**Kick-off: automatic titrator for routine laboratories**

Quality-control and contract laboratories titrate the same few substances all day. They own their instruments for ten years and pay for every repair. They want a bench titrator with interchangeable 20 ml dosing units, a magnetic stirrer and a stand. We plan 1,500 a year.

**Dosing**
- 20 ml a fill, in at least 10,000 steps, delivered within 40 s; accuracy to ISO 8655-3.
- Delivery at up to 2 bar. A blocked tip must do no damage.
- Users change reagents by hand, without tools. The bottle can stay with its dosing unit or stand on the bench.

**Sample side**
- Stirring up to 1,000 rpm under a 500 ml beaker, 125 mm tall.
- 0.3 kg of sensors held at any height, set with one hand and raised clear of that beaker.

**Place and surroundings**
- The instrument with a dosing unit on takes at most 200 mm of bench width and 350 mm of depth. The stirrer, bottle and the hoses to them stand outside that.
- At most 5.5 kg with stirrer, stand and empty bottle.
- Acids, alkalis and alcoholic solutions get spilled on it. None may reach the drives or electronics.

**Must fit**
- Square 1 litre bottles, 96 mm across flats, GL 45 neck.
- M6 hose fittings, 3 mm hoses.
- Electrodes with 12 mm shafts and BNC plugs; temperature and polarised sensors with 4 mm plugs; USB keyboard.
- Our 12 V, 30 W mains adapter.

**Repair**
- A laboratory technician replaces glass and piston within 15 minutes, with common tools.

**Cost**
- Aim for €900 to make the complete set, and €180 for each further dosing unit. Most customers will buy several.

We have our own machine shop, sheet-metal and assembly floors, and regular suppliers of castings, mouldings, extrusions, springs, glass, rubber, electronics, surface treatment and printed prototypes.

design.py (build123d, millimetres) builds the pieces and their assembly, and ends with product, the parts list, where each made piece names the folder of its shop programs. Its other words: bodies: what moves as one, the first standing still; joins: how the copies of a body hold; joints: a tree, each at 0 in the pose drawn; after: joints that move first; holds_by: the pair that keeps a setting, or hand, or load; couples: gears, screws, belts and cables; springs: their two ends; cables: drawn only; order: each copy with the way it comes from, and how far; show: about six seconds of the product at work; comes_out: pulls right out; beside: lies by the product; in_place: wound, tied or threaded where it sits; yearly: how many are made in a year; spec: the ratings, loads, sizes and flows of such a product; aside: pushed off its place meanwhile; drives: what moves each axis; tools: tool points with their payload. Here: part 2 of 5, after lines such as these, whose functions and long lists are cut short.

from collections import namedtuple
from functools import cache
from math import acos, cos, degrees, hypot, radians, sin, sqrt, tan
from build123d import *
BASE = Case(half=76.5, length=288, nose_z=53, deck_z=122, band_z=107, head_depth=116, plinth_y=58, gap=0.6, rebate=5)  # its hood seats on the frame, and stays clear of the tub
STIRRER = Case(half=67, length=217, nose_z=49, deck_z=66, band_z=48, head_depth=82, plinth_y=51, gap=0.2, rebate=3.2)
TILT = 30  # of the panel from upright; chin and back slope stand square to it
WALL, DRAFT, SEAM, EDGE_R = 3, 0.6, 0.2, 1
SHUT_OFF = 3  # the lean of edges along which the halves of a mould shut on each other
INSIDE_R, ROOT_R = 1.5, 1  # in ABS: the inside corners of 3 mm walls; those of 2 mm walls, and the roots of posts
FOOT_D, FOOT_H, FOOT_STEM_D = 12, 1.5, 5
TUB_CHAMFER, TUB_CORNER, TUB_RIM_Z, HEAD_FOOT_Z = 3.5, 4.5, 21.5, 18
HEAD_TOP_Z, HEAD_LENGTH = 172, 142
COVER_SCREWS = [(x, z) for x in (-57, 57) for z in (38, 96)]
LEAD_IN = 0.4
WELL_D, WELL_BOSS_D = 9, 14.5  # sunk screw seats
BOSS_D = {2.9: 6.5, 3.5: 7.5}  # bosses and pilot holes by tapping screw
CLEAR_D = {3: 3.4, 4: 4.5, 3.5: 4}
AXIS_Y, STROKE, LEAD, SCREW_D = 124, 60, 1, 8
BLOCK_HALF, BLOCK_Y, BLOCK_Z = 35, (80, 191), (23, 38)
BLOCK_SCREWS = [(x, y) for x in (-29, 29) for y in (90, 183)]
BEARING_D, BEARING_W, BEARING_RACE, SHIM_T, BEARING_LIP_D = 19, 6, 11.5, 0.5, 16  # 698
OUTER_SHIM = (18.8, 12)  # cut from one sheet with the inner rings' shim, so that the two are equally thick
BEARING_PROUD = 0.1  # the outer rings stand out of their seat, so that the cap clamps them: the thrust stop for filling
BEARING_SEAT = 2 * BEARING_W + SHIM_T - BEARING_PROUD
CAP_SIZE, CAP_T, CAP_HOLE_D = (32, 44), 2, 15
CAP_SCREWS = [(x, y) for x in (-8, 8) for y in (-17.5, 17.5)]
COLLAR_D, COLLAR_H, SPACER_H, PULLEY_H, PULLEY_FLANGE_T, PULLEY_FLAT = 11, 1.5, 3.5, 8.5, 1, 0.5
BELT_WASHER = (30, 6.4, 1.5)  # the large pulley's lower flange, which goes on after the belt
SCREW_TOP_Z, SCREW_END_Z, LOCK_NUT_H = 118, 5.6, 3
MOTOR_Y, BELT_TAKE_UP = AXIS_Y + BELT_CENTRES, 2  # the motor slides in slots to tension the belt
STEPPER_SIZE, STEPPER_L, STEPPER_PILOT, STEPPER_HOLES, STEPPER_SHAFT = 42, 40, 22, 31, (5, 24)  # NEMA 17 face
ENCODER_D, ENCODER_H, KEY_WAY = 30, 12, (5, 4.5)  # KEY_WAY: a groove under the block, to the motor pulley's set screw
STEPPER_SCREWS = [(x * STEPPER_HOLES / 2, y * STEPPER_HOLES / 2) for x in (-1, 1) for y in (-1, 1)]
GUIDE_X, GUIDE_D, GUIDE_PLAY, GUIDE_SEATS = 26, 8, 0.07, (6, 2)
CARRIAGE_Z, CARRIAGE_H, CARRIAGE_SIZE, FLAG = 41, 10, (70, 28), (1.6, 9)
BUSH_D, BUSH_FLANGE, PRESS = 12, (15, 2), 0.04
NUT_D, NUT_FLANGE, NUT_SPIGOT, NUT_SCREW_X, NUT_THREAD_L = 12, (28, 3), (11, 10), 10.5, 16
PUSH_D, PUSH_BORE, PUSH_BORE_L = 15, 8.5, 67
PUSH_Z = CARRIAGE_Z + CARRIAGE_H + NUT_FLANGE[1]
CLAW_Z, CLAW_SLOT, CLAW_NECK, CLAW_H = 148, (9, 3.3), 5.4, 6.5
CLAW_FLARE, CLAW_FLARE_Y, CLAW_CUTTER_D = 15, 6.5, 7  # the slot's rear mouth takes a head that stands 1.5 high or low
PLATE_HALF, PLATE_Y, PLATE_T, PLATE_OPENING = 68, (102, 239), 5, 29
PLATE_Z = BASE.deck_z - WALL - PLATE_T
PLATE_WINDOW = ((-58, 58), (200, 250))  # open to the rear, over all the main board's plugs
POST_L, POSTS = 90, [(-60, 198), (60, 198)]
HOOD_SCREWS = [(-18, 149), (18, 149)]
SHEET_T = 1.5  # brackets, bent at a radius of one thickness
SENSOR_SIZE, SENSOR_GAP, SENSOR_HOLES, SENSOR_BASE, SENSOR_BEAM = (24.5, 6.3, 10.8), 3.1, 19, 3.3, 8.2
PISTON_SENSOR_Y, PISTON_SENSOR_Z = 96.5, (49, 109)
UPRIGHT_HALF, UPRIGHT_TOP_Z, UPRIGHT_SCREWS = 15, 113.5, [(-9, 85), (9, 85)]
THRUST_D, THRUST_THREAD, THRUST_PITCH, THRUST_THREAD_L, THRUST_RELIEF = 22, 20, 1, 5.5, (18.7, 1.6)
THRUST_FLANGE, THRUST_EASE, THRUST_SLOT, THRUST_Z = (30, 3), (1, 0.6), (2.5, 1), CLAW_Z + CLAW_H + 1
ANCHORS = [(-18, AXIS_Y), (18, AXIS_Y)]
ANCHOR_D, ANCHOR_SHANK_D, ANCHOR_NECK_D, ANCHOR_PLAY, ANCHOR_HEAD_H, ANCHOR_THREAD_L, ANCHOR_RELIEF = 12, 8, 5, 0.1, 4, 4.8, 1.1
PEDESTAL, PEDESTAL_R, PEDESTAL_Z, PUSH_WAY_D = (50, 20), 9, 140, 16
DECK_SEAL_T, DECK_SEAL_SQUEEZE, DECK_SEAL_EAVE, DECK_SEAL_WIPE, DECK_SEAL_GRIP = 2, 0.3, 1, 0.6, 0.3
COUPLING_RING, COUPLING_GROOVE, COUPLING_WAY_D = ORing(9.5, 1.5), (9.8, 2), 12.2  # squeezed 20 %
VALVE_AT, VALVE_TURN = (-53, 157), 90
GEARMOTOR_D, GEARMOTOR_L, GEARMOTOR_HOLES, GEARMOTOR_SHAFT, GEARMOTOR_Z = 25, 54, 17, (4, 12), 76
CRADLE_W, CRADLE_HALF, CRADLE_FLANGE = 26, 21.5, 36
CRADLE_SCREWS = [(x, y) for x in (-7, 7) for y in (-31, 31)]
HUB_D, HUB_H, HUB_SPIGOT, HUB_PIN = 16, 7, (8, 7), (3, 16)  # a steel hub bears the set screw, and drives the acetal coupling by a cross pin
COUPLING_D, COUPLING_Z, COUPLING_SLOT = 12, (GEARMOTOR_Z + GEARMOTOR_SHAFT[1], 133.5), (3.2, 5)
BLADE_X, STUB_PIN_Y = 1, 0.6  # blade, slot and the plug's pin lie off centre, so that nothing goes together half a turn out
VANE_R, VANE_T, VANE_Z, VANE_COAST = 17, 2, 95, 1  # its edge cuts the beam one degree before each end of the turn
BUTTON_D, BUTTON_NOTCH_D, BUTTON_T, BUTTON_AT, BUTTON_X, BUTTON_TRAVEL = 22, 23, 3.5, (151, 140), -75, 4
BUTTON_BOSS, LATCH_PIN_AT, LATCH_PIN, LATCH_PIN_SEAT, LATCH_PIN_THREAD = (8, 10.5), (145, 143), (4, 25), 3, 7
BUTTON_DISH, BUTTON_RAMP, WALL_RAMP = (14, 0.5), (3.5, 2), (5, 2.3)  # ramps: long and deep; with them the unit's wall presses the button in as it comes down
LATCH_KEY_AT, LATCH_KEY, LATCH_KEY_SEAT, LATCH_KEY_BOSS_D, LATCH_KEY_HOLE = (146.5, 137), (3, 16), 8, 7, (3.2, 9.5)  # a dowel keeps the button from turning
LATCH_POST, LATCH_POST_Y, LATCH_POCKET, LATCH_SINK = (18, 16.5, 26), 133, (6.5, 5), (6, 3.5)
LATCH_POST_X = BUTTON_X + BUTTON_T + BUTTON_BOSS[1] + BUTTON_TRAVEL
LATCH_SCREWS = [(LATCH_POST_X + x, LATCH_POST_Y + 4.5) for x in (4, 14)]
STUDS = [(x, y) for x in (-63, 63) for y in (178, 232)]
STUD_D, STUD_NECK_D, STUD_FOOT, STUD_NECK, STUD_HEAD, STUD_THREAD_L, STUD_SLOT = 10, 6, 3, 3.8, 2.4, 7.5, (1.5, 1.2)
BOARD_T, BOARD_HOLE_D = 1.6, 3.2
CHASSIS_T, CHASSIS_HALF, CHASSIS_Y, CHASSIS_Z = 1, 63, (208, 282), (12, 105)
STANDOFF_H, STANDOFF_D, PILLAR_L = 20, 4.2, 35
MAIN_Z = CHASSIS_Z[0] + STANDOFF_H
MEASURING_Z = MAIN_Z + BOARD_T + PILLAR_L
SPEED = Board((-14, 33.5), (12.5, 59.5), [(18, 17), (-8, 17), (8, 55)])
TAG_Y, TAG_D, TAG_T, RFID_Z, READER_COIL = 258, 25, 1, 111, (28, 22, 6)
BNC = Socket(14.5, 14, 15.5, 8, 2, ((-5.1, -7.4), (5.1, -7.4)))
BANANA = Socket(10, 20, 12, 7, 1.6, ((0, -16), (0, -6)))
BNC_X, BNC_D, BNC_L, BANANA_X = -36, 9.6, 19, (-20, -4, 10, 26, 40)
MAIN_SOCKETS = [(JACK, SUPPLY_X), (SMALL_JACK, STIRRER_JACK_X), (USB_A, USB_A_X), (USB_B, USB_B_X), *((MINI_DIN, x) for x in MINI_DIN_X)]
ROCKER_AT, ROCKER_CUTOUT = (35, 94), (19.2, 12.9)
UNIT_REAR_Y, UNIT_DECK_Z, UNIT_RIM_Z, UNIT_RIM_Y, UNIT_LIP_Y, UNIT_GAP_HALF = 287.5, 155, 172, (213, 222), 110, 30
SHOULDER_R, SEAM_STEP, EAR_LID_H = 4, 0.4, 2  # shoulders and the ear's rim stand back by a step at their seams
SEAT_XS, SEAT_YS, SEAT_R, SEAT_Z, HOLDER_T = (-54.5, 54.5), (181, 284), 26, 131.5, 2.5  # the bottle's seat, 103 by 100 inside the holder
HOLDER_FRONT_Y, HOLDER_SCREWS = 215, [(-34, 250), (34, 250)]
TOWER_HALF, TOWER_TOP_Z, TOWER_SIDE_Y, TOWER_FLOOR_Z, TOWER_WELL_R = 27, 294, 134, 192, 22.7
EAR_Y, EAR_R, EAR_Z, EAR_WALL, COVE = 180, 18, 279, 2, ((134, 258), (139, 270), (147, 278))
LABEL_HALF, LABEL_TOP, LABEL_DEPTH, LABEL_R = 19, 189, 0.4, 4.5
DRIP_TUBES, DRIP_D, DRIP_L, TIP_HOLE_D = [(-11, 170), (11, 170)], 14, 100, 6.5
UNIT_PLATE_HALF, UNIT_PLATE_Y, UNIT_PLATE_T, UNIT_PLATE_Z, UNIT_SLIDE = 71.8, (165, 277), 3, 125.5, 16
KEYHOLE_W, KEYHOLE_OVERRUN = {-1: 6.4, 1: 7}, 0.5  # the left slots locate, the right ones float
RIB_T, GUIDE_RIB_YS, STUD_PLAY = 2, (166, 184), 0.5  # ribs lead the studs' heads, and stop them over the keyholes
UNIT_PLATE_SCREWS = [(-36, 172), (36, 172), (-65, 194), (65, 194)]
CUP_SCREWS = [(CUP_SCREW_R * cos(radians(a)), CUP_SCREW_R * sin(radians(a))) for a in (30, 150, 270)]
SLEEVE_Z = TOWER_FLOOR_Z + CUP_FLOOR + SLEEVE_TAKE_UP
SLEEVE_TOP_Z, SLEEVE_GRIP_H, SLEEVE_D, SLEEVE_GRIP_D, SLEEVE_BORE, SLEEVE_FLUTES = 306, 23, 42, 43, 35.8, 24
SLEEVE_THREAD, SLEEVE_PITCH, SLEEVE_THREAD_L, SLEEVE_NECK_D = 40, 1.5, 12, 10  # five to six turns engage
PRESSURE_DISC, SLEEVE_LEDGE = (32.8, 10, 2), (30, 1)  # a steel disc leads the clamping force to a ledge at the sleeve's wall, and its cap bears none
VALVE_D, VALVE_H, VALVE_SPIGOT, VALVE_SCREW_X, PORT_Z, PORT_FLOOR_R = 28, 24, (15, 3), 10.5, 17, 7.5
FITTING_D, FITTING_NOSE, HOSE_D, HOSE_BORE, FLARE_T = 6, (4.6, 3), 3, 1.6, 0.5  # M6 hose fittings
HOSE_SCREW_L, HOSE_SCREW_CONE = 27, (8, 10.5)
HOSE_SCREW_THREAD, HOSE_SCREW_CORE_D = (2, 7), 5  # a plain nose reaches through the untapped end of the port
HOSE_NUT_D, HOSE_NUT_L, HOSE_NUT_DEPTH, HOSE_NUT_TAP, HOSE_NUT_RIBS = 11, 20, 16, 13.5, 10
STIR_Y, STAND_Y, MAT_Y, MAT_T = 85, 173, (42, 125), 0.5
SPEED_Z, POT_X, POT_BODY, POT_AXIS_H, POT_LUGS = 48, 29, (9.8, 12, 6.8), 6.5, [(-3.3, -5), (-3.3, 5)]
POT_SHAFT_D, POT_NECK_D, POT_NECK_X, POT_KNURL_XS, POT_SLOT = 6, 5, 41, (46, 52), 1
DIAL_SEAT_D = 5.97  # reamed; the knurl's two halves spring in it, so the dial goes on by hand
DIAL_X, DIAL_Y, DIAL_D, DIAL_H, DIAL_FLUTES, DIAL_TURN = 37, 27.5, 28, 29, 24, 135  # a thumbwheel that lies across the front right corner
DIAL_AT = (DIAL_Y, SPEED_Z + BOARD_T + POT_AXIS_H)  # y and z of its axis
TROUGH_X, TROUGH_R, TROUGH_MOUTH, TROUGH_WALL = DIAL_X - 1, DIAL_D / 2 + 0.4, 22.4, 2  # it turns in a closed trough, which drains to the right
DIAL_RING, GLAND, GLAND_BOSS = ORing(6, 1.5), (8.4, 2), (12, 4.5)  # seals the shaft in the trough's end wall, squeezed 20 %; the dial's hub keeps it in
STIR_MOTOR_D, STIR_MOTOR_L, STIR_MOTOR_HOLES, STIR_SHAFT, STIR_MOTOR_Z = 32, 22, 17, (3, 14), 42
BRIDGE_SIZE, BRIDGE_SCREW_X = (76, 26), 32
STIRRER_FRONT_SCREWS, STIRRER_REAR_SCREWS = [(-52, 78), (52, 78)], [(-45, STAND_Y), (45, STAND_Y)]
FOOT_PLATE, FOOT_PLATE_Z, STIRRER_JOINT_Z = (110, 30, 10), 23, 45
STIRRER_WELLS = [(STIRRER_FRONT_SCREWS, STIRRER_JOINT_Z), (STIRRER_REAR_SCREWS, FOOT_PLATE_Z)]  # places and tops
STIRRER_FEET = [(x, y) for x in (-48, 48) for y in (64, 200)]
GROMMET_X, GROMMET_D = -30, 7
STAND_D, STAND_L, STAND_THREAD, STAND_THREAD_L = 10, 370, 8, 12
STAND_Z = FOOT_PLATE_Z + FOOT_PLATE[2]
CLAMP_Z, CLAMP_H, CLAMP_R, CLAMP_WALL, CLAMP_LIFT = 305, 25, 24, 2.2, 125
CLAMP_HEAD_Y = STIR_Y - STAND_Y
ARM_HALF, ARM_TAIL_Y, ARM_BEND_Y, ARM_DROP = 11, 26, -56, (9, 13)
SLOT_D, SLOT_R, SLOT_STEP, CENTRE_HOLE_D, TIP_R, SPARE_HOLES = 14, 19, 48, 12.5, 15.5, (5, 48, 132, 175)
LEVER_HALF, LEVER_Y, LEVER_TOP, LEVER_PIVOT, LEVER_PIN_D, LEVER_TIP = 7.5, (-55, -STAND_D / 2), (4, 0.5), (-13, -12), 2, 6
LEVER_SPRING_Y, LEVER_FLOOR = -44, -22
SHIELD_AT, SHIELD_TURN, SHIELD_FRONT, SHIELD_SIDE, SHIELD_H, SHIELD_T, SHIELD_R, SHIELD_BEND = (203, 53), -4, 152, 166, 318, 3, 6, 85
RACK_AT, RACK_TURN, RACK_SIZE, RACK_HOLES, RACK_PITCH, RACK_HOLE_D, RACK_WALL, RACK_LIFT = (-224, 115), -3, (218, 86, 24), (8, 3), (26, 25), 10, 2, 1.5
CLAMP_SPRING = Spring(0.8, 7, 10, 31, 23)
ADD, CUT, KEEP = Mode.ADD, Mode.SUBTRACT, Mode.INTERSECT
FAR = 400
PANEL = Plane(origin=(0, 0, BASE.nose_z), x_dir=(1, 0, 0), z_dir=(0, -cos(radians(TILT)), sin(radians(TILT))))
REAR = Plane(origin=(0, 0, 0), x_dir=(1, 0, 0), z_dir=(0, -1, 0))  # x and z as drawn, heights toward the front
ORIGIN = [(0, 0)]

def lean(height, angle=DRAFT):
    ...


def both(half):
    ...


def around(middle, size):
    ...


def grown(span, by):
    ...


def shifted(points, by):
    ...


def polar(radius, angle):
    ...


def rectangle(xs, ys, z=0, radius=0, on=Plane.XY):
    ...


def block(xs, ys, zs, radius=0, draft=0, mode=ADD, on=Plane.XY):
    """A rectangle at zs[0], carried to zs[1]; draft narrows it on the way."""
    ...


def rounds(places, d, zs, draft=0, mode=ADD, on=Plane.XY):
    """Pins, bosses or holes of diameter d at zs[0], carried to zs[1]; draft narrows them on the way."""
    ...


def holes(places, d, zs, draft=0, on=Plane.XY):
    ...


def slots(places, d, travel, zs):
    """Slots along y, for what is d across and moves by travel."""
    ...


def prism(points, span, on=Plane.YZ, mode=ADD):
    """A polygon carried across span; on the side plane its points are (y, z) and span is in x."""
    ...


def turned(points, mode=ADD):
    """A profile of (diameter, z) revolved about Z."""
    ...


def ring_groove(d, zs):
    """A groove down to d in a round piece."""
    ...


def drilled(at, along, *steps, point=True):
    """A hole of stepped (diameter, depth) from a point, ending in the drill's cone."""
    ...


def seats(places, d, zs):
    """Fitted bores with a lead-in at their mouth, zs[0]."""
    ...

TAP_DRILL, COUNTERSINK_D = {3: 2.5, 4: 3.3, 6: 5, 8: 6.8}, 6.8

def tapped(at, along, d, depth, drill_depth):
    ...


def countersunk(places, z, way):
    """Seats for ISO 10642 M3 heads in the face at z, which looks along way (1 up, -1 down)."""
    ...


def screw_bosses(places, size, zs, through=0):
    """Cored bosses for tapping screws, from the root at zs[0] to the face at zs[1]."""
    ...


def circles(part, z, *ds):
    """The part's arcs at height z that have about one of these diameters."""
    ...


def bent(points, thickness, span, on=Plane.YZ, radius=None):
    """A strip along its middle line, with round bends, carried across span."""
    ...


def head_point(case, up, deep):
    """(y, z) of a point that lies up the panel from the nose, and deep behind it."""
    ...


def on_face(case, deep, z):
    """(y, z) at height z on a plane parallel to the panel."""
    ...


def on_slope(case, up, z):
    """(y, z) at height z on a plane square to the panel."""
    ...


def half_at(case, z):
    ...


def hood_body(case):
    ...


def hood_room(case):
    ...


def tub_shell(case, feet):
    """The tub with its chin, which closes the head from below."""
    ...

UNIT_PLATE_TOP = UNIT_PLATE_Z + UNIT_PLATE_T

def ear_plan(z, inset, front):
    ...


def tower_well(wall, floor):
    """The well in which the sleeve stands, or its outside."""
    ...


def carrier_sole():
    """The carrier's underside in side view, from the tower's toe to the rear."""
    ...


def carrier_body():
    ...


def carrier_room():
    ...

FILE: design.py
def make_carrier():
    under = UNIT_DECK_Z - WALL
    with BuildPart() as carrier:
        add(carrier_body())
        add(carrier_room(), mode=CUT)
        tower_well(0, 0)
        with BuildPart():  # two ribs carry the tower's sides down to the slanted underside
            for way in (-1, 1):
                block(around(way * (TOWER_HALF + 0.5), WALL), (UNIT_LIP_Y, SEAT_YS[0] - 1), (under, UNIT_PLATE_TOP), draft=DRAFT)
            prism([*carrier_sole(), (FAR, FAR), (0, FAR)], both(FAR), mode=KEEP)
        for x, y in STUDS[1::2]:  # a guide beside each front stud and a stop before each rear one; the bottle's seat guides those
            way, guide, stop = x / abs(x), abs(x) - STUD_D / 2 - STUD_PLAY, y - STUD_D / 2 - UNIT_SLIDE - KEYHOLE_OVERRUN
            block(around(way * (guide - RIB_T / 2), RIB_T), GUIDE_RIB_YS, (UNIT_PLATE_TOP, under), draft=-DRAFT)
            block(sorted((way * (guide - 1), way * (UNIT_PLATE_HALF + 1))), (stop - RIB_T, stop), (UNIT_PLATE_TOP, under), draft=-DRAFT)
        screw_bosses(UNIT_PLATE_SCREWS, 3.5, (under, UNIT_PLATE_TOP))
        with BuildPart(mode=CUT):  # seam under the ear's rim
            block(both(FAR), (AXIS_Y, FAR), (TOWER_TOP_Z - EAR_LID_H, TOWER_TOP_Z))
            loft([ear_plan(z, SEAM_STEP, AXIS_Y) for z in (TOWER_TOP_Z - EAR_LID_H, TOWER_TOP_Z)], ruled=True, mode=CUT)
        with BuildPart(mode=CUT):  # tray in the ear
            loft([ear_plan(z, EAR_WALL + lean(TOWER_TOP_Z - z, 1.2), on_face(BASE, 0, TOWER_TOP_Z)[0] + 1) for z in (COVE[1][1], TOWER_TOP_Z)], ruled=True)
            prism([(TOWER_SIDE_Y + 3, COVE[1][1] + 2), (COVE[2][0] - 1, COVE[2][1] + WALL), (EAR_Y, EAR_Z + WALL), (EAR_Y, FAR), (TOWER_SIDE_Y + 3, FAR)], both(FAR), mode=KEEP)
            rounds([(0, AXIS_Y)], 2 * (TOWER_WELL_R + 3), (TOWER_TOP_Z, COVE[1][1]), -DRAFT, CUT)
        holes(DRIP_TUBES, TIP_HOLE_D, (EAR_Z - 1, EAR_Z + WALL + 1), -DRAFT)
        with BuildPart(mode=CUT):  # label field
            block(both(LABEL_HALF), (60, head_point(BASE, LABEL_TOP, 0)[0]), (HEAD_TOP_Z, TOWER_TOP_Z), LABEL_R, -DRAFT)
            block(both(FAR), (0, FAR), (-LABEL_DEPTH, 1), mode=KEEP, on=PANEL)
        holes([(0, AXIS_Y)], THRUST_D + 0.6, (TOWER_FLOOR_Z - WALL, TOWER_FLOOR_Z))
        holes(shifted(CUP_SCREWS, (0, AXIS_Y)), CLEAR_D[3], (TOWER_FLOOR_Z - WALL, TOWER_FLOOR_Z))
        holes([VALVE_AT], VALVE_SPIGOT[0] + 0.2, (under, UNIT_DECK_Z))
        holes(shifted([(-VALVE_SCREW_X, 0), (VALVE_SCREW_X, 0)], VALVE_AT), CLEAR_D[3], (under, UNIT_DECK_Z))
        holes(HOLDER_SCREWS, CLEAR_D[3], (UNIT_PLATE_TOP, SEAT_Z))
        holes([(0, TAG_Y)], TAG_D + 0.4, (SEAT_Z - TAG_T, SEAT_Z))
        holes([BUTTON_AT], BUTTON_NOTCH_D, (-BASE.half, BUTTON_X + BUTTON_T), on=Plane.YZ)
    return carrier.part


def holder_room():
    with BuildPart() as room:
        block(grown(SEAT_XS, -SEAM - HOLDER_T), grown(SEAT_YS, -SEAM - HOLDER_T), (SEAT_Z + HOLDER_T, UNIT_RIM_Z + 1), SEAT_R - SEAM - HOLDER_T, -DRAFT)
        prism([(0, SEAT_Z + HOLDER_T), (HOLDER_FRONT_Y - 6, SEAT_Z + HOLDER_T), (HOLDER_FRONT_Y + 6, UNIT_RIM_Z + 1), (0, UNIT_RIM_Z + 1)], both(FAR))
    return room.part


def make_bottle_holder():
    with BuildPart() as holder:
        block(grown(SEAT_XS, -SEAM), grown(SEAT_YS, -SEAM), (SEAT_Z, UNIT_RIM_Z), SEAT_R - SEAM, -DRAFT)
        add(holder_room(), mode=CUT)
        holes(HOLDER_SCREWS, CLEAR_D[3], (SEAT_Z, SEAT_Z + HOLDER_T))
        countersunk(HOLDER_SCREWS, SEAT_Z + HOLDER_T, 1)
    return holder.part


def flutes(count, radius, d, zs, draft=DRAFT):
    """Grip grooves round a drafted rim; they widen toward zs[1]."""
    holes([(radius * cos(radians(360 * k / count)), radius * sin(radians(360 * k / count))) for k in range(count)], d, zs, -draft)


SLEEVE_H = SLEEVE_TOP_Z - SLEEVE_Z
SLEEVE_GRIP_Z = SLEEVE_H - SLEEVE_GRIP_H


def sleeve_blank():
    """The sleeve as moulded, before its thread is cut."""
    roof, (ledge_d, high) = SLEEVE_H - WALL, SLEEVE_LEDGE
    bore = SLEEVE_BORE - 2 * lean(roof - high - LEAD_IN, 0.55)
    with BuildPart() as sleeve:
        rounds(ORIGIN, SLEEVE_D, (SLEEVE_GRIP_Z, 0), 0.55)
        rounds(ORIGIN, SLEEVE_GRIP_D, (SLEEVE_GRIP_Z, SLEEVE_H), DRAFT)
        chamfer(sleeve.edges().sort_by(Axis.Z)[-1], 1)
        flutes(SLEEVE_FLUTES, SLEEVE_GRIP_D / 2 + 1.6, 4.6, (SLEEVE_GRIP_Z + 1, SLEEVE_H))
        solid_of([(SLEEVE_BORE, 0), (bore, roof - high - LEAD_IN), (bore - 2 * LEAD_IN, roof - high), (ledge_d, roof - high), (ledge_d - 4 * high, roof)], CUT)
        holes(ORIGIN, SLEEVE_NECK_D, (roof, SLEEVE_H))
    return sleeve.part


def make_sleeve():
    with BuildPart() as sleeve:
        add(sleeve_blank())
        turned([(SLEEVE_THREAD - 1.6, 0), (SLEEVE_THREAD, 0.8), (SLEEVE_THREAD, SLEEVE_THREAD_L + 3), (SLEEVE_D + 2, SLEEVE_THREAD_L + 5), (SLEEVE_D + 2, 0)], CUT)
    return sleeve.part


def finger_grip(zs):
    """The fluted head of a hose fitting."""
    with BuildPart() as grip:
        rounds(ORIGIN, HOSE_NUT_D, zs, 0.8)
        chamfer(grip.edges().sort_by(Axis.Z)[-1], 1)
        flutes(HOSE_NUT_RIBS, HOSE_NUT_D / 2 + 0.3, 1.8, (zs[0] + 2, zs[1]))
    return grip.part


HOSE_SCREW_END = [(FITTING_NOSE[0], 0), (FITTING_NOSE[0], HOSE_SCREW_THREAD[0] - 0.7), (FITTING_D, HOSE_SCREW_THREAD[0]), (FITTING_D, HOSE_SCREW_CONE[0]), (FITTING_D + 1, HOSE_SCREW_CONE[0] + 0.5)]


def hose_screw_blank():
    """The screw as moulded, before its thread is cut."""
    neck, head = HOSE_SCREW_CONE
    with BuildPart() as screw:
        add(finger_grip((head, HOSE_SCREW_L)))
        solid_of([(FITTING_D + 0.4, 0), (FITTING_D + 0.6, neck + 0.3), (HOSE_NUT_D, head)])
        holes(ORIGIN, HOSE_D + 0.2, (head + 2, 0), -DRAFT)
        holes(ORIGIN, HOSE_SCREW_CORE_D, (HOSE_SCREW_L, head + 2), DRAFT)
    return screw.part


def make_hose_screw():
    """Tightened by its grip, its nose presses the hose's flare on the floor of the port: the joint's only seal."""
    with BuildPart() as screw:
        add(hose_screw_blank())
        turned([*HOSE_SCREW_END, (HOSE_NUT_D, HOSE_SCREW_END[-1][1]), (HOSE_NUT_D, 0)], CUT)
    return screw.part


def hose_nut_blank():
    """The nut as moulded, before it is tapped."""
    with BuildPart() as nut:
        add(finger_grip((0, HOSE_NUT_L)))
        holes(ORIGIN, TAP_DRILL[FITTING_D] + 0.2, (0, HOSE_NUT_DEPTH), DRAFT)
        holes(ORIGIN, HOSE_D + 0.2, (HOSE_NUT_DEPTH, HOSE_NUT_L), -DRAFT)
    return nut.part


def make_hose_nut():
    with BuildPart() as nut:
        add(hose_nut_blank())
        holes(ORIGIN, FITTING_D, (0, HOSE_NUT_TAP))
    return nut.part


BUTTON_PIN, BUTTON_KEY = shifted([LATCH_PIN_AT, LATCH_KEY_AT], (-BUTTON_AT[0], -BUTTON_AT[1]))
BUTTON_H, BUTTON_TAP = BUTTON_T + BUTTON_BOSS[1], (10.8, 11.6)


def latch_button_blank():
    """The button as moulded. Its face lies at z = 0 and looks down; x and y are the product's y and z."""
    rim, ball = BUTTON_D / 2, BUTTON_DISH[0] ** 2 / 8 / BUTTON_DISH[1] + BUTTON_DISH[1] / 2
    with BuildPart() as button:
        rounds(ORIGIN, BUTTON_D, (BUTTON_T, 0), 2)
        prism(shifted([on_slope(BASE, HEAD_LENGTH + 0.3, z) for z in (0, FAR)] + ORIGIN, (-BUTTON_AT[0], -BUTTON_AT[1])), (0, BUTTON_H), Plane.XY, CUT)
        prism([(rim - BUTTON_RAMP[0], 0), (rim, BUTTON_RAMP[1]), (rim, 0)], both(BUTTON_D), REAR.rotated((0, 0, 90 - TILT)), CUT)  # lead-in, square to the carrier's slanted edge
        with Locations((0, 0, BUTTON_DISH[1] - ball)):
            Sphere(ball, arc_size1=0, mode=CUT, align=(Align.CENTER, Align.CENTER, Align.MIN))
        rounds([BUTTON_PIN], BUTTON_BOSS[0], (BUTTON_T, BUTTON_H), DRAFT)
        rounds([BUTTON_KEY], LATCH_KEY_BOSS_D, (BUTTON_T, BUTTON_H), DRAFT)
        holes([BUTTON_KEY], LATCH_KEY_HOLE[0], (BUTTON_H, BUTTON_H - LATCH_KEY_HOLE[1]), 0.55)
        holes([BUTTON_PIN], TAP_DRILL[3], (BUTTON_H, BUTTON_H - BUTTON_TAP[1]), DRAFT)
        holes([BUTTON_PIN], LATCH_PIN[0], (BUTTON_H, BUTTON_H - LATCH_PIN_SEAT))  # the pin's shoulder, not its thread, takes a pull on the unit
    return button.part


def make_latch_button():
    with BuildPart() as button:
        add(latch_button_blank())
        holes([BUTTON_PIN], 3, (BUTTON_H, BUTTON_H - BUTTON_TAP[0]))
    return button.part


# ======== Stirrer housing, clamp and loose things
def trough_body():
    """The outside of the dial's trough, which hangs from the deck."""
    (y, z), r, top = DIAL_AT, TROUGH_R + TROUGH_WALL, STIRRER.deck_z - WALL / 2
    with BuildPart() as body:
        with BuildSketch(Plane.YZ):
            with BuildLine():
                ThreePointArc((y - r, z), (y, z - r), (y + r, z))
                Polyline((y + r, z), (y + r + lean(top - z), top), (y - r - lean(top - z), top), (y - r, z))
            make_face()
        extrude(amount=half_at(STIRRER, z) - WALL / 2)
        block((TROUGH_X - TROUGH_WALL, FAR), both(FAR), (z - r - 1, top), draft=-DRAFT, mode=KEEP)
    return body.part


def trough_room(end):
    """Round under the dial, with an upright land at the deck; it widens toward its open end."""
    with BuildPart() as room:
        for x in (TROUGH_X, end):
            more = lean(x - TROUGH_X)
            with BuildSketch(Plane.YZ.offset(x)):
                with Locations(DIAL_AT):
                    Circle(TROUGH_R + more)
                    Rectangle(TROUGH_MOUTH + 2 * more, TROUGH_R + 1 + more, align=(Align.CENTER, Align.MIN))
        loft(ruled=True)
    return room.part


GLAND_X = TROUGH_X + GLAND_BOSS[1]


def make_stirrer_hood():
    under = STIRRER.deck_z - WALL
    with BuildPart() as hood:
        add(hood_body(STIRRER))
        add(hood_room(STIRRER), mode=CUT)
        block(both(FAR), MAT_Y, (STIRRER.deck_z - MAT_T, STIRRER.deck_z), mode=CUT)
        screw_bosses(STIRRER_FRONT_SCREWS, 3.5, (under, STIRRER_JOINT_Z))
        screw_bosses(STIRRER_REAR_SCREWS, 3.5, (under, STAND_Z))
        screw_bosses([(way * BRIDGE_SCREW_X, STIR_Y) for way in (-1, 1)], 2.9, (under, STIR_MOTOR_Z + SHEET_T))
        screw_bosses(SPEED.holes, 2.9, (under, SPEED_Z + BOARD_T))
        rounds([(0, STAND_Y)], STAND_D + 5, (under - 8, under), -DRAFT)
        fillet(circles(hood, under, *BOSS_D.values(), STAND_D + 5), ROOT_R)
        holes([(0, STAND_Y)], STAND_D + 0.2, (under - 8, STIRRER.deck_z), -DRAFT)
        holes([(0, STAND_Y)], STAND_D + 0.4 + 2 * LEAD_IN, (STIRRER.deck_z, STIRRER.deck_z - LEAD_IN), 45)  # leads the rod's O-ring in
        add(trough_body())
        add(trough_room(STIRRER.half + 1), mode=CUT)
        rounds([DIAL_AT], GLAND_BOSS[0], (TROUGH_X, GLAND_X), DRAFT, on=Plane.YZ)
        holes([DIAL_AT], POT_SHAFT_D + 0.4, (TROUGH_X - WALL, GLAND_X), -DRAFT, Plane.YZ)
        holes([DIAL_AT], GLAND[0], (GLAND_X - GLAND[1], GLAND_X), on=Plane.YZ)
        holes([DIAL_AT], GLAND[0] + 2 * LEAD_IN, (GLAND_X, GLAND_X - LEAD_IN), 45, Plane.YZ)
    return hood.part


GROMMET_Z = STIRRER.band_z - GROMMET_D / 2


def grommet_notch():
    """Lets the lead out."""
    rear = (-FAR, 2 * WALL - STIRRER.length)
    with BuildPart() as notch:
        rounds([(GROMMET_X, GROMMET_Z)], GROMMET_D, rear, on=REAR)
        prism([(GROMMET_X + way * (GROMMET_D / 2 + up * lean(GROMMET_D, SHUT_OFF + 2)), GROMMET_Z + up * GROMMET_D) for way, up in ((-1, 0), (1, 0), (1, 1), (-1, 1))], rear, REAR)
    return notch.part


def make_stirrer_tub():
    floor = FOOT_H + WALL
    with BuildPart() as tub:
        tub_shell(STIRRER, STIRRER_FEET)
        fillet(tub.edges().filter_by_position(Axis.Z, TUB_RIM_Z - WALL, TUB_RIM_Z).sort_by(Axis.Y)[0], INSIDE_R)  # under the chin
        for places, top in STIRRER_WELLS:
            with BuildPart() as posts:  # each is rounded into the floor
                rounds(places, WELL_BOSS_D + 3 * ROOT_R, (floor - 0.2, floor))
                rounds(places, WELL_BOSS_D, (top, floor), -DRAFT)
                fillet(circles(posts, floor, WELL_BOSS_D), ROOT_R)
            holes(places, WELL_D, (top - WALL, FOOT_H - 1), -DRAFT)
            fillet(circles(tub, top - WALL, WELL_D), ROOT_R)
            holes(places, CLEAR_D[3.5], (FOOT_H, top))
        add(grommet_notch(), mode=CUT)
    return tub.part


def make_mat():
    with BuildPart() as mat:
        block(both(half_at(STIRRER, STIRRER.deck_z) - EDGE_R), grown(MAT_Y, -SEAM), (0, MAT_T), 1)
    return mat.part


DIAL_HUB_Z, DIAL_SEAT_L = POT_NECK_X - DIAL_X, POT_KNURL_XS[1] - POT_NECK_X - LEAD_IN / 2


def dial_blank():
    """The dial as moulded: a cup whose open end, at z = 0, stands over the gland."""
    floor = DIAL_H - 2
    with BuildPart() as dial:
        rounds(ORIGIN, DIAL_D, (0, DIAL_H), DRAFT)
        chamfer(dial.edges().sort_by(Axis.Z)[-1], 1)
        flutes(DIAL_FLUTES, DIAL_D / 2 + 0.8, 2.6, (2, DIAL_H))
        holes(ORIGIN, DIAL_D - 4.5, (0, floor), DRAFT)
        rounds(ORIGIN, POT_SHAFT_D + 3.5, (DIAL_HUB_Z, floor), -DRAFT)
        fillet(dial.edges().filter_by_position(Axis.Z, *around(floor, 0.1)), ROOT_R)
        holes(ORIGIN, POT_NECK_D, (DIAL_HUB_Z, floor), DRAFT)
        holes(ORIGIN, POT_SHAFT_D + 2 * LEAD_IN, (DIAL_HUB_Z, DIAL_HUB_Z + 1), 45)
        block(both(0.6), (3, DIAL_D / 2 - 3), (DIAL_H - 0.4, DIAL_H), mode=CUT)  # pointer
    return dial.part


def make_dial():
    """It is pushed on until the shaft bottoms."""
    with BuildPart() as dial:
        add(dial_blank())
        drilled((0, 0, DIAL_HUB_Z), UP, (DIAL_SEAT_D, DIAL_SEAT_L))
    return dial.part


def round_head(radius, *angles):
    return [(radius * cos(radians(a)), CLAMP_HEAD_Y + radius * sin(radians(a))) for a in angles]


TIP_AT = round_head(TIP_R, 90)[0]
CLAMP_FOOT = -CLAMP_H - ARM_DROP[1]


def arm_side(top, drop, mode=KEEP, way=-1):
    """All that lies below (way -1) or above the line that runs level at top and then curves down toward the tail."""
    with BuildSketch(Plane.YZ) as side:
        with BuildLine():
            TangentArc((ARM_BEND_Y, top), (ARM_TAIL_Y + 2, top - drop), tangent=(1, 0))
            Polyline((ARM_TAIL_Y + 2, top - drop), (FAR, top - drop), (FAR, way * FAR), (-FAR, way * FAR), (-FAR, top), (ARM_BEND_Y, top))
        make_face()
    extrude(side.sketch, FAR, both=True, mode=mode)


@cache
def clamp_room():
    """Hollows under the head and the tail."""
    with BuildPart() as room:
        rounds([(0, CLAMP_HEAD_Y)], 2 * (CLAMP_R - CLAMP_WALL), (CLAMP_FOOT, -CLAMP_WALL - 0.3), DRAFT)
        block(both(ARM_HALF - CLAMP_WALL), (CLAMP_HEAD_Y, LEVER_Y[0] - WALL), (CLAMP_FOOT, -CLAMP_WALL - 0.3), draft=DRAFT)
        block(both(FAR), (-FAR, CLAMP_HEAD_Y - 3), (CLAMP_FOOT, 0), draft=-DRAFT, mode=CUT)
        holes([(0, CLAMP_HEAD_Y)], CENTRE_HOLE_D + 2 * CLAMP_WALL, (CLAMP_FOOT, 0), -DRAFT)
        holes([TIP_AT], TIP_HOLE_D + 3.4, (CLAMP_FOOT, 0), -DRAFT)
        block(both(1), (CLAMP_HEAD_Y, TIP_AT[1]), (CLAMP_FOOT, 0), draft=-DRAFT, mode=CUT)
        rounds(round_head(10.5, *(270 + way * SLOT_STEP / 2 for way in (-1, 1))), 3.6, (CLAMP_FOOT, -WALL), DRAFT)
        with BuildPart():
            block(both(ARM_HALF - CLAMP_WALL), (0, ARM_TAIL_Y - CLAMP_WALL), (CLAMP_FOOT, 0), 6.8, DRAFT)
            block(both(ARM_HALF - CLAMP_WALL), (0, ARM_TAIL_Y / 2), (CLAMP_FOOT, 0), 0, DRAFT)
            arm_side(-WALL, ARM_DROP[0])
        block(both(ARM_HALF - CLAMP_WALL), (LEVER_Y[0] + 1, 0), (CLAMP_FOOT, LEVER_FLOOR - CLAMP_WALL), 1, DRAFT)
        block(both(ARM_HALF - CLAMP_WALL), (LEVER_PIVOT[0] + 7, 1), (CLAMP_FOOT, LEVER_PIVOT[1]), 0, DRAFT)
        holes(ORIGIN, STAND_D + 3.5, (CLAMP_FOOT, 0), -DRAFT)
        block(both(ARM_HALF), both(1), (CLAMP_FOOT, 0), draft=-DRAFT, mode=CUT)
    return room.part


def clamp_blank():
    """The clamp as moulded, with the rod's bore cored small."""
    sockets = round_head(SLOT_R, *(270 + k * SLOT_STEP for k in (-1, 0, 1)))
    with BuildPart() as clamp:
        rounds([(0, CLAMP_HEAD_Y)], 2 * CLAMP_R, (CLAMP_FOOT, 0), DRAFT)
        block(both(ARM_HALF), (CLAMP_HEAD_Y, ARM_TAIL_Y), (CLAMP_FOOT, 0), ARM_HALF - 2, DRAFT)
        arm_side(0, ARM_DROP[0])
        arm_side(-CLAMP_H, ARM_DROP[1], CUT)
        add(clamp_room(), mode=CUT)
        holes(sockets, SLOT_D, (-CLAMP_H, 0), -DRAFT)
        holes([(0, CLAMP_HEAD_Y)], CENTRE_HOLE_D, (-CLAMP_H, 0), -DRAFT)
        holes(round_head(TIP_R, *SPARE_HOLES), TIP_HOLE_D, (-WALL, 0))
        holes([TIP_AT], TIP_HOLE_D, (-CLAMP_H, 0), -DRAFT)
        block(both(LEVER_HALF + 0.3), (LEVER_Y[0] - 1, LEVER_PIVOT[0] + 5), (LEVER_FLOOR, 1), draft=-DRAFT, mode=CUT)  # the lever's pocket
        block(both(LEVER_HALF + 0.45), (LEVER_PIVOT[0], LEVER_Y[1] + 2), (LEVER_PIVOT[1] + 2, 1), draft=-DRAFT, mode=CUT)
        rounds([(0, LEVER_SPRING_Y)], CLAMP_SPRING.outer - 2.4, (LEVER_FLOOR, LEVER_FLOOR + 4), 2)
        holes(ORIGIN, STAND_D - 0.2, (0, CLAMP_FOOT), DRAFT)
    return clamp.part


def make_clamp():
    with BuildPart() as clamp:
        add(clamp_blank())
        holes(ORIGIN, STAND_D + 0.1, (CLAMP_FOOT, 0))
        holes([LEVER_PIVOT], LEVER_PIN_D - 0.05, both(ARM_HALF), on=Plane.YZ)
    return clamp.part


def lever_rim():
    """The lever's lower edge in side view, from the front to the shoe."""
    y, z = LEVER_PIVOT
    return [(LEVER_Y[0], -4), (y - 10, -4), (y - 3.5, z - 3.5), (y + 3, z - 3.5), (y + 4, z + 4), (LEVER_Y[1], z + 4)]


def lever_room():
    with BuildPart() as room:
        block(both(LEVER_HALF - CLAMP_WALL), grown(LEVER_Y, -CLAMP_WALL), (LEVER_FLOOR, LEVER_TOP[0]), draft=DRAFT)
        prism([(LEVER_Y[0], -FAR), (LEVER_Y[1], -FAR), (LEVER_Y[1], LEVER_TOP[1] - 2.5), (LEVER_SPRING_Y + 5, 1), (LEVER_Y[0], 1)], both(FAR), mode=KEEP)
    return room.part


def clamp_lever_blank():
    with BuildPart() as lever:
        block(both(LEVER_HALF), LEVER_Y, (LEVER_PIVOT[1] + 4, LEVER_TOP[0]), draft=DRAFT)
        block(both(LEVER_HALF), LEVER_Y, (LEVER_PIVOT[1] + 4, LEVER_FLOOR), draft=-DRAFT)
        prism([*lever_rim(), (LEVER_Y[1], LEVER_TOP[1]), (LEVER_SPRING_Y + 5, LEVER_TOP[0]), (LEVER_Y[0] + 2, LEVER_TOP[0]), (LEVER_Y[0], LEVER_TOP[0] - 1)], both(FAR), mode=KEEP)
        add(lever_room(), mode=CUT)
        rounds([(0, LEVER_SPRING_Y)], CLAMP_SPRING.outer - 2.8, (1, -3), 2)
    return lever.part


def make_clamp_lever():
    with BuildPart() as lever:
        add(clamp_lever_blank())
        holes([LEVER_PIVOT], LEVER_PIN_D + 0.1, both(ARM_HALF), on=Plane.YZ)
    return lever.part


def rack_grid():
    return [(p.position.X, p.position.Y) for p in GridLocations(*RACK_PITCH, *RACK_HOLES).local_locations]


def rack_room():
    with BuildPart() as room:
        block(around(0, RACK_SIZE[0] - 2 * RACK_WALL), around(0, RACK_SIZE[1] - 2 * RACK_WALL), (0, RACK_SIZE[2] - RACK_WALL), 2, DRAFT)
    return room.part


def make_rack():
    top = RACK_SIZE[2]
    with BuildPart() as rack:
        block(around(0, RACK_SIZE[0]), around(0, RACK_SIZE[1]), (RACK_LIFT, top), 4, DRAFT)
        add(rack_room(), mode=CUT)
        rounds(rack_grid(), RACK_HOLE_D + 3.5, (top - RACK_WALL, 0), DRAFT)  # it stands on its cups
        fillet(rack.edges().filter_by_position(Axis.Z, *around(top - RACK_WALL, 0.1)), ROOT_R)
        holes(rack_grid(), RACK_HOLE_D, (top, RACK_WALL), DRAFT)
        fillet(circles(rack, RACK_WALL, RACK_HOLE_D), ROOT_R)
    return rack.part

def make_shield():
    """Its front's outer face lies at y = 0."""
    radius, angle = SHIELD_R + SHIELD_T / 2, radians(SHIELD_BEND)
    corner, leg = SHIELD_FRONT / 2 + radius * tan(angle / 2), SHIELD_SIDE + radius * tan(angle / 2)
    right = [(corner, SHIELD_T / 2), (corner + leg * cos(angle), SHIELD_T / 2 + leg * sin(angle))]
    with BuildPart() as shield:
        bent([(-x, y) for x, y in right[::-1]] + right, SHIELD_T, (0, SHIELD_H), Plane.XY, SHIELD_R)
    return shield.part


# ======== Piston drive
UP, DOWN, LEFT, RIGHT, FRONT, BACK = (0, 0, 1), (0, 0, -1), (-1, 0, 0), (1, 0, 0), (0, -1, 0), (0, 1, 0)
AXIS = [(0, AXIS_Y)]
GUIDES = [(-GUIDE_X, AXIS_Y), (GUIDE_X, AXIS_Y)]
NUT_SCREWS = [(-NUT_SCREW_X, 0), (NUT_SCREW_X, 0)]
BLOCK_H, BLOCK_R, BLIND_M3, STEPPER_SINK = BLOCK_Z[1] - BLOCK_Z[0], 6, (6, 8), (6, 3)
GUIDE_Z = (BLOCK_Z[1] - GUIDE_SEATS[0], PLATE_Z + GUIDE_SEATS[1])
BEARING_CAP_Z = BLOCK_Z[1] + BEARING_PROUD
SHIMS_Z = BEARING_CAP_Z - BEARING_W - SHIM_T
BEARINGS_Z = (SHIMS_Z - BEARING_W, SHIMS_Z + SHIM_T)
COLLAR_Z, SPACER_Z = BEARINGS_Z[1] + BEARING_W, BEARINGS_Z[0] - SPACER_H
PULLEY_Z = SPACER_Z - PULLEY_H
BELT_WASHER_Z = PULLEY_Z - BELT_WASHER[2]


def make_bearing_block():
    with BuildPart() as part:
        block(both(BLOCK_HALF), BLOCK_Y, (0, BLOCK_H), BLOCK_R)
        seats(AXIS, BEARING_D, (BLOCK_H, BLOCK_H - BEARING_SEAT))
        holes(AXIS, BEARING_LIP_D, (0, BLOCK_H))
        slots([(0, MOTOR_Y)], STEPPER_PILOT + 0.1, BELT_TAKE_UP, (0, BLOCK_H))
        chamfer([e for e in part.edges(Select.LAST) if e.center().Z > BLOCK_H - 0.01], LEAD_IN)
        slots(shifted(STEPPER_SCREWS, (0, MOTOR_Y)), CLEAR_D[3], BELT_TAKE_UP, (0, BLOCK_H))
        slots(shifted(STEPPER_SCREWS, (0, MOTOR_Y)), STEPPER_SINK[0], BELT_TAKE_UP, (0, STEPPER_SINK[1]))
        block((0, BLOCK_HALF), around(MOTOR_Y, KEY_WAY[0]), (0, KEY_WAY[1]), mode=CUT)
        seats(GUIDES, GUIDE_D, (BLOCK_H, BLOCK_H - GUIDE_SEATS[0]))
        holes(GUIDES, CLEAR_D[4], (0, BLOCK_H))
        holes(BLOCK_SCREWS, 4, (0, BLOCK_H))
        for x, y in shifted(CAP_SCREWS, AXIS[0]) + UPRIGHT_SCREWS:
            tapped((x, y, BLOCK_H), DOWN, 3, *BLIND_M3)
    return part.part


def make_bearing_cap():
    with BuildPart() as cap:
        block(around(0, CAP_SIZE[0]), around(0, CAP_SIZE[1]), (0, CAP_T), 4)
        holes(ORIGIN, CAP_HOLE_D, (0, CAP_T))
        holes(CAP_SCREWS, CLEAR_D[3], (0, CAP_T))
    return cap.part


def ring(outside, inside, height, ease=0):
    with BuildPart() as part:
        turned([(inside, 0), (outside, 0), (outside, height), (inside, height)])
        if ease:
            chamfer(part.edges().filter_by(GeomType.CIRCLE).group_by(SortBy.RADIUS)[-1], ease)
    return part.part


def make_bearing_shim():
    """Between the inner rings, so that the lock nuts clamp steel on steel and put no load on the balls."""
    return ring(COLLAR_D, SCREW_D + 0.2, SHIM_T)


def make_outer_shim():
    """Between the outer rings. Until it is in the seat, the inner shim keeps it within the lead-in."""
    return ring(*OUTER_SHIM, SHIM_T)


def make_bearing_spacer():
    return ring(COLLAR_D, SCREW_D + 0.1, SPACER_H, 0.2)


def lead_screw_profile():
    """From the lower tip up, with the collar's underside at z = 0: M6, journal, collar, M8 x 1."""
    tip, nuts, top = (z - COLLAR_Z for z in (SCREW_END_Z, BELT_WASHER_Z, SCREW_TOP_Z))
    journal = SCREW_D + 0.008
    return [(4.6, tip), (6, tip + 0.7), (6, nuts), (4.6, nuts), (4.6, nuts + 2), (journal - 0.8, nuts + 2), (journal, nuts + 2.4), (journal, 0), (COLLAR_D, 0),
            (COLLAR_D, COLLAR_H), (SCREW_D - 1.4, COLLAR_H), (SCREW_D - 1.4, COLLAR_H + 2), (SCREW_D, COLLAR_H + 2), (SCREW_D, top - 0.7), (SCREW_D - 1.4, top)]


def solid_of(profile, mode=ADD):
    return turned([(0, profile[0][1]), *profile, (0, profile[-1][1])], mode)


def make_lead_screw():
    with BuildPart() as screw:
        solid_of(lead_screw_profile())
        block((SCREW_D / 2 - PULLEY_FLAT, SCREW_D), both(SCREW_D), around(PULLEY_Z + PULLEY_H / 2 - COLLAR_Z, 5), mode=CUT)
    return screw.part


GUIDE_TAP = (11, 13.5)


def make_guide_rod():
    length, d = GUIDE_Z[1] - GUIDE_Z[0], GUIDE_D - GUIDE_PLAY
    with BuildPart() as rod:
        solid_of([(d - 2 * LEAD_IN, 0), (d, LEAD_IN), (d, length - LEAD_IN), (d - 2 * LEAD_IN, length)])
        tapped((0, 0, 0), UP, 4, *GUIDE_TAP)
        tapped((0, 0, length), DOWN, 4, *GUIDE_TAP)
    return rod.part


def carriage_outline():
    front = -CARRIAGE_SIZE[1] / 2
    with BuildSketch() as outline:
        RectangleRounded(*CARRIAGE_SIZE, 10)
        add(rectangle(around(0, FLAG[0]), (front - FLAG[1], 0)))  # flag for the two optical switches
        fillet([v for v in outline.vertices() if abs(v.X) < FLAG[0] and abs(v.Y - front) < 0.01], 2.6)
    return outline.sketch


def make_carriage():
    with BuildPart() as carriage:
        extrude(carriage_outline(), CARRIAGE_H)
        seats([(-GUIDE_X, 0), (GUIDE_X, 0)], BUSH_D, (CARRIAGE_H, 0))
        seats(ORIGIN, NUT_D, (CARRIAGE_H, 0))
        holes(NUT_SCREWS, 3, (0, CARRIAGE_H))
    return carriage.part


def bush_profile():
    d = BUSH_D + PRESS
    return [(d - 2 * LEAD_IN, 0), (d, 0.8), (d, CARRIAGE_H), (BUSH_FLANGE[0], CARRIAGE_H), (BUSH_FLANGE[0], CARRIAGE_H + BUSH_FLANGE[1])]


def make_guide_bush():
    with BuildPart() as bush:
        solid_of(bush_profile())
        seats(ORIGIN, GUIDE_D, (0, CARRIAGE_H + BUSH_FLANGE[1]))
    return bush.part


def lead_nut_profile():
    pilot, spigot, flange = NUT_D - 0.05, NUT_SPIGOT[0] + PRESS, CARRIAGE_H + NUT_FLANGE[1]
    top = flange + NUT_SPIGOT[1]
    return [(pilot - 2 * LEAD_IN, 0), (pilot, LEAD_IN), (pilot, CARRIAGE_H), (NUT_FLANGE[0], CARRIAGE_H), (NUT_FLANGE[0], flange), (spigot, flange), (spigot, top - 0.8), (spigot - 0.6, top)]


def make_lead_nut():
    """Nut and screw run on PTFE grease, put in at assembly; so do the guide bushes on their rods."""
    top = lead_nut_profile()[-1][1]
    with BuildPart() as nut:
        solid_of(lead_nut_profile())
        holes(ORIGIN, SCREW_D, (0, top))
        holes(ORIGIN, PUSH_BORE, (NUT_THREAD_L, top))
        holes(NUT_SCREWS, CLEAR_D[3], (CARRIAGE_H, CARRIAGE_H + NUT_FLANGE[1]))
    return nut.part


CLAW = CLAW_Z - PUSH_Z


def make_push_rod():
    top = CLAW + CLAW_H
    with BuildPart() as rod:
        solid_of([(PUSH_D, 0), (PUSH_D, top - 0.5), (PUSH_D - 1, top)])
        drilled((0, 0, 0), UP, (PUSH_BORE, PUSH_BORE_L))
        seats(ORIGIN, NUT_SPIGOT[0], (0, NUT_SPIGOT[1] + 1))
        block(around(0, CLAW_SLOT[0]), both(PUSH_D), (CLAW, CLAW + CLAW_SLOT[1]), mode=CUT)  # T-slot for the piston rod's head
        block(around(0, CLAW_NECK), both(PUSH_D), (CLAW, top), mode=CUT)
        for z, way in ((CLAW, -1), (CLAW + CLAW_SLOT[1], 1)):  # floor and roof flare toward the rear
            with BuildSketch(Plane.XY.offset(z)) as mouth:
                with Locations((0, CLAW_FLARE_Y)):
                    SlotOverall(CLAW_SLOT[0], CLAW_CUTTER_D)
            extrude(mouth.sketch, CLAW_CUTTER_D, dir=(0, *polar(1, way * CLAW_FLARE)), mode=CUT)
    return rod.part


ANCHOR_SHOULDER, ANCHOR_NECK = PEDESTAL_Z + DECK_SEAL_T - DECK_SEAL_SQUEEZE - PLATE_Z - PLATE_T, around(THRUST_Z + THRUST_FLANGE[1] / 2 - PLATE_Z - PLATE_T, THRUST_FLANGE[1] + ANCHOR_PLAY)
ANCHOR_H = ANCHOR_NECK[1] + ANCHOR_HEAD_H


def anchor_profile():
    """M4, the shank that stands on the top plate, the shoulder on the deck seal, the neck for the flange, and the head."""
    return [(3, -ANCHOR_THREAD_L), (4, 0.5 - ANCHOR_THREAD_L), (4, -ANCHOR_RELIEF), (3, -ANCHOR_RELIEF), (3, 0), (ANCHOR_SHANK_D, 0), (ANCHOR_SHANK_D, ANCHOR_SHOULDER), (ANCHOR_D, ANCHOR_SHOULDER),
            (ANCHOR_D, ANCHOR_NECK[0]), (ANCHOR_NECK_D, ANCHOR_NECK[0]), (ANCHOR_NECK_D, ANCHOR_NECK[1]), (ANCHOR_D, ANCHOR_NECK[1]), (ANCHOR_D, ANCHOR_H - 1), (ANCHOR_D - 2, ANCHOR_H)]


def make_anchor():
    with BuildPart() as anchor:
        solid_of(anchor_profile())
        block(both(ANCHOR_D), around(0, STUD_SLOT[0]), (ANCHOR_H - STUD_SLOT[1], ANCHOR_H), mode=CUT)
    return anchor.part


def make_top_plate():
    with BuildPart() as plate:
        block(both(PLATE_HALF), PLATE_Y, (0, PLATE_T), 5)
        holes(AXIS, PLATE_OPENING, (0, PLATE_T))
        block(*PLATE_WINDOW, (0, PLATE_T), 8, mode=CUT)
        seats(GUIDES, GUIDE_D, (0, GUIDE_SEATS[1]))
        holes(GUIDES, CLEAR_D[4], (0, PLATE_T))
        seats([VALVE_AT], COUPLING_D, (0, PLATE_T))
        holes(HOOD_SCREWS + STUDS + ANCHORS + POSTS, 4, (0, PLATE_T))
        holes(shifted(CRADLE_SCREWS, VALVE_AT) + LATCH_SCREWS, 3, (0, PLATE_T))
    return plate.part


SENSOR_SCREWS = (-SENSOR_HOLES / 2, SENSOR_HOLES / 2)
UPRIGHT_LINE = [(BLOCK_Y[0], BLOCK_Z[1] + SHEET_T / 2), (PISTON_SENSOR_Y - SHEET_T / 2, BLOCK_Z[1] + SHEET_T / 2), (PISTON_SENSOR_Y - SHEET_T / 2, UPRIGHT_TOP_Z)]
UPRIGHT_HOLES = [(x, z) for x in SENSOR_SCREWS for z in PISTON_SENSOR_Z]


def make_sensor_upright():
    with BuildPart() as upright:
        bent(UPRIGHT_LINE, SHEET_T, both(UPRIGHT_HALF))
        holes(UPRIGHT_SCREWS, CLEAR_D[3], (BLOCK_Z[1], BLOCK_Z[1] + SHEET_T))
        holes(UPRIGHT_HOLES, CLEAR_D[3], (-PISTON_SENSOR_Y, -PISTON_SENSOR_Y + SHEET_T), on=REAR)
    return upright.part


# ======== Valve drive and latch
CRADLE_H = PLATE_Z - GEARMOTOR_Z
CRADLE_SIDE = [(CRADLE_HALF + SHEET_T / 2, SHEET_T / 2), (CRADLE_HALF + SHEET_T / 2, CRADLE_H - SHEET_T / 2), (CRADLE_FLANGE, CRADLE_H - SHEET_T / 2)]
CRADLE_LINE = [(-y, z) for y, z in CRADLE_SIDE[::-1]] + CRADLE_SIDE
GEARMOTOR_SCREWS = [(-GEARMOTOR_HOLES / 2, 0), (GEARMOTOR_HOLES / 2, 0)]
MOTOR_BOSS_D, SHAFT_FLAT = 7, 0.5


def make_valve_cradle():
    with BuildPart() as cradle:
        bent(CRADLE_LINE, SHEET_T, around(0, CRADLE_W))
        holes(ORIGIN, MOTOR_BOSS_D + 0.2, (0, SHEET_T))
        holes(GEARMOTOR_SCREWS, CLEAR_D[3], (0, SHEET_T))
        holes(CRADLE_SCREWS, CLEAR_D[3], (CRADLE_H - SHEET_T, CRADLE_H))
        holes([(0, VANE_Z - GEARMOTOR_Z + z) for z in SENSOR_SCREWS], CLEAR_D[3], both(CRADLE_FLANGE), on=REAR)
    return cradle.part


COUPLING_L, COUPLING_BORE_L, VANE_HUB_R = COUPLING_Z[1] - COUPLING_Z[0], HUB_SPIGOT[1] + 0.5, 9
HUB_Z, HUB_SCREW_H, HUB_PIN_H = COUPLING_Z[0] - HUB_H, HUB_H / 2, HUB_SPIGOT[1] / 2
VANE = around(VANE_Z - COUPLING_Z[0], VANE_T)
COUPLING_RING_Z = BASE.deck_z - WALL / 2
COUPLING_GLAND = around(COUPLING_RING_Z - COUPLING_Z[0], COUPLING_GROOVE[1])


def vane_outline():
    """A sector whose flanks touch the hub; it shades one optical switch at each end of the turn."""
    flank, at_beam = (degrees(acos(VANE_HUB_R / r)) for r in (VANE_R, CRADLE_HALF - SENSOR_BEAM))
    span = VALVE_TURN + 2 * (VANE_COAST - flank + at_beam)
    start, end = around(270 - VALVE_TURN / 2, span)
    with BuildSketch() as outline:
        with BuildLine():
            CenterArc((0, 0), VANE_R, start, span)
            Line(polar(VANE_R, end), polar(VANE_HUB_R, end + flank))
            CenterArc((0, 0), VANE_HUB_R, end + flank, 360 - span - 2 * flank)
            Line(polar(VANE_HUB_R, start - flank), polar(VANE_R, start))
        make_face()
    return outline.sketch


def valve_hub_profile():
    spigot, top = HUB_SPIGOT[0] - 0.05, HUB_H + HUB_SPIGOT[1]
    return [(HUB_D - 1, 0), (HUB_D, 0.5), (HUB_D, HUB_H), (spigot, HUB_H), (spigot, top - LEAD_IN), (spigot - 2 * LEAD_IN, top)]


def make_valve_hub():
    """It stops on the end of the gearmotor's shaft."""
    with BuildPart() as hub:
        solid_of(valve_hub_profile())
        seats(ORIGIN, GEARMOTOR_SHAFT[0], (0, HUB_H))
        holes([(0, HUB_SCREW_H)], 3, (0, HUB_D), on=Plane.YZ)
        holes([(0, HUB_H + HUB_PIN_H)], HUB_PIN[0], both(HUB_D), on=Plane.YZ)
    return hub.part


def make_valve_coupling():
    d = COUPLING_D - 0.1
    with BuildPart() as coupling:
        solid_of([(HUB_D - 1, 0), (HUB_D, 0.5), (HUB_D, VANE[0]), (d, VANE[0]), (d, COUPLING_L - 0.5), (d - 1, COUPLING_L)])
        extrude(Plane.XY.offset(VANE[0]) * vane_outline(), VANE_T, dir=UP)
        ring_groove(COUPLING_GROOVE[0], COUPLING_GLAND)
        drilled((0, 0, 0), UP, (HUB_SPIGOT[0], COUPLING_BORE_L))
        seats(ORIGIN, HUB_SPIGOT[0], (0, COUPLING_BORE_L))
        holes([(0, HUB_PIN_H)], HUB_PIN[0], both(HUB_D), on=Plane.YZ)
        block(around(BLADE_X, COUPLING_SLOT[0]), both(d), (COUPLING_L - COUPLING_SLOT[1], COUPLING_L), mode=CUT)
    return coupling.part


POST_PIN, POST_KEY = shifted([LATCH_PIN_AT, LATCH_KEY_AT], (-LATCH_POST_Y, -BASE.deck_z))
POST_SCREWS, POST_KEY_D = shifted(LATCH_SCREWS, (-LATCH_POST_X, -LATCH_POST_Y)), LATCH_KEY[0] - 0.02


def make_latch_post():
    """The pin slides in its bore on PTFE grease, put in at assembly."""
    long, thick, high = LATCH_POST
    with BuildPart() as post:
        block((0, long), (0, thick), (0, high))
        holes([POST_PIN], LATCH_PIN[0], (0, long), on=Plane.YZ)
        holes([POST_PIN], LATCH_POCKET[0], (0, LATCH_POCKET[1]), on=Plane.YZ)
        drilled((0, *POST_KEY), RIGHT, (POST_KEY_D, LATCH_KEY_SEAT), (LATCH_KEY[0] - 0.2, LATCH_KEY_SEAT + 1))
        holes(POST_SCREWS, CLEAR_D[3], (0, high))
        holes(POST_SCREWS, LATCH_SINK[0], (high - LATCH_SINK[1], high))
    return post.part


STUD_H, STUD_RELIEF = STUD_FOOT + STUD_NECK + STUD_HEAD, 2.5


def stud_profile():
    head = STUD_FOOT + STUD_NECK
    return [(3, -STUD_THREAD_L), (4, 0.5 - STUD_THREAD_L), (4, -STUD_RELIEF), (3, -STUD_RELIEF), (3, 0), (STUD_D, 0), (STUD_D, STUD_FOOT), (STUD_NECK_D, STUD_FOOT), (STUD_NECK_D, head), (STUD_D, head), (STUD_D, STUD_H - 0.5), (STUD_D - 1, STUD_H)]


def make_stud():
    with BuildPart() as stud:
        solid_of(stud_profile())
        block(both(STUD_D), around(0, STUD_SLOT[0]), (STUD_H - STUD_SLOT[1], STUD_H), mode=CUT)
    return stud.part


# ======== Chassis and boards
MAIN_TOP, MEASURING_TOP = MAIN_Z + BOARD_T, MEASURING_Z + BOARD_T
CHASSIS_LINE = [(CHASSIS_Y[0], CHASSIS_Z[0] + CHASSIS_T / 2), (CHASSIS_Y[1] - CHASSIS_T / 2, CHASSIS_Z[0] + CHASSIS_T / 2), (CHASSIS_Y[1] - CHASSIS_T / 2, CHASSIS_Z[1])]


def socket_cutouts():
    """The chassis' rear wall, in x and z."""
    with BuildSketch() as cutouts:
        for socket, x in MAIN_SOCKETS:
            with Locations((x, MAIN_TOP + socket.high / 2)):
                Rectangle(socket.wide + 1.2, socket.high + 1.2)
        with Locations((BNC_X, MEASURING_TOP + BNC.mouth_z)):
            Circle(BNC_D / 2 + 2)  # clear of the shell, which is isolated
        with Locations(*[(x, MEASURING_TOP + BANANA.mouth_z) for x in BANANA_X]):
            Circle(BANANA.wide / 2 - 0.4)
        with Locations(ROCKER_AT):
            Rectangle(*ROCKER_CUTOUT)
        with Locations(*COVER_SCREWS):
            Circle(STANDOFF_D / 2)
    return cutouts.sketch
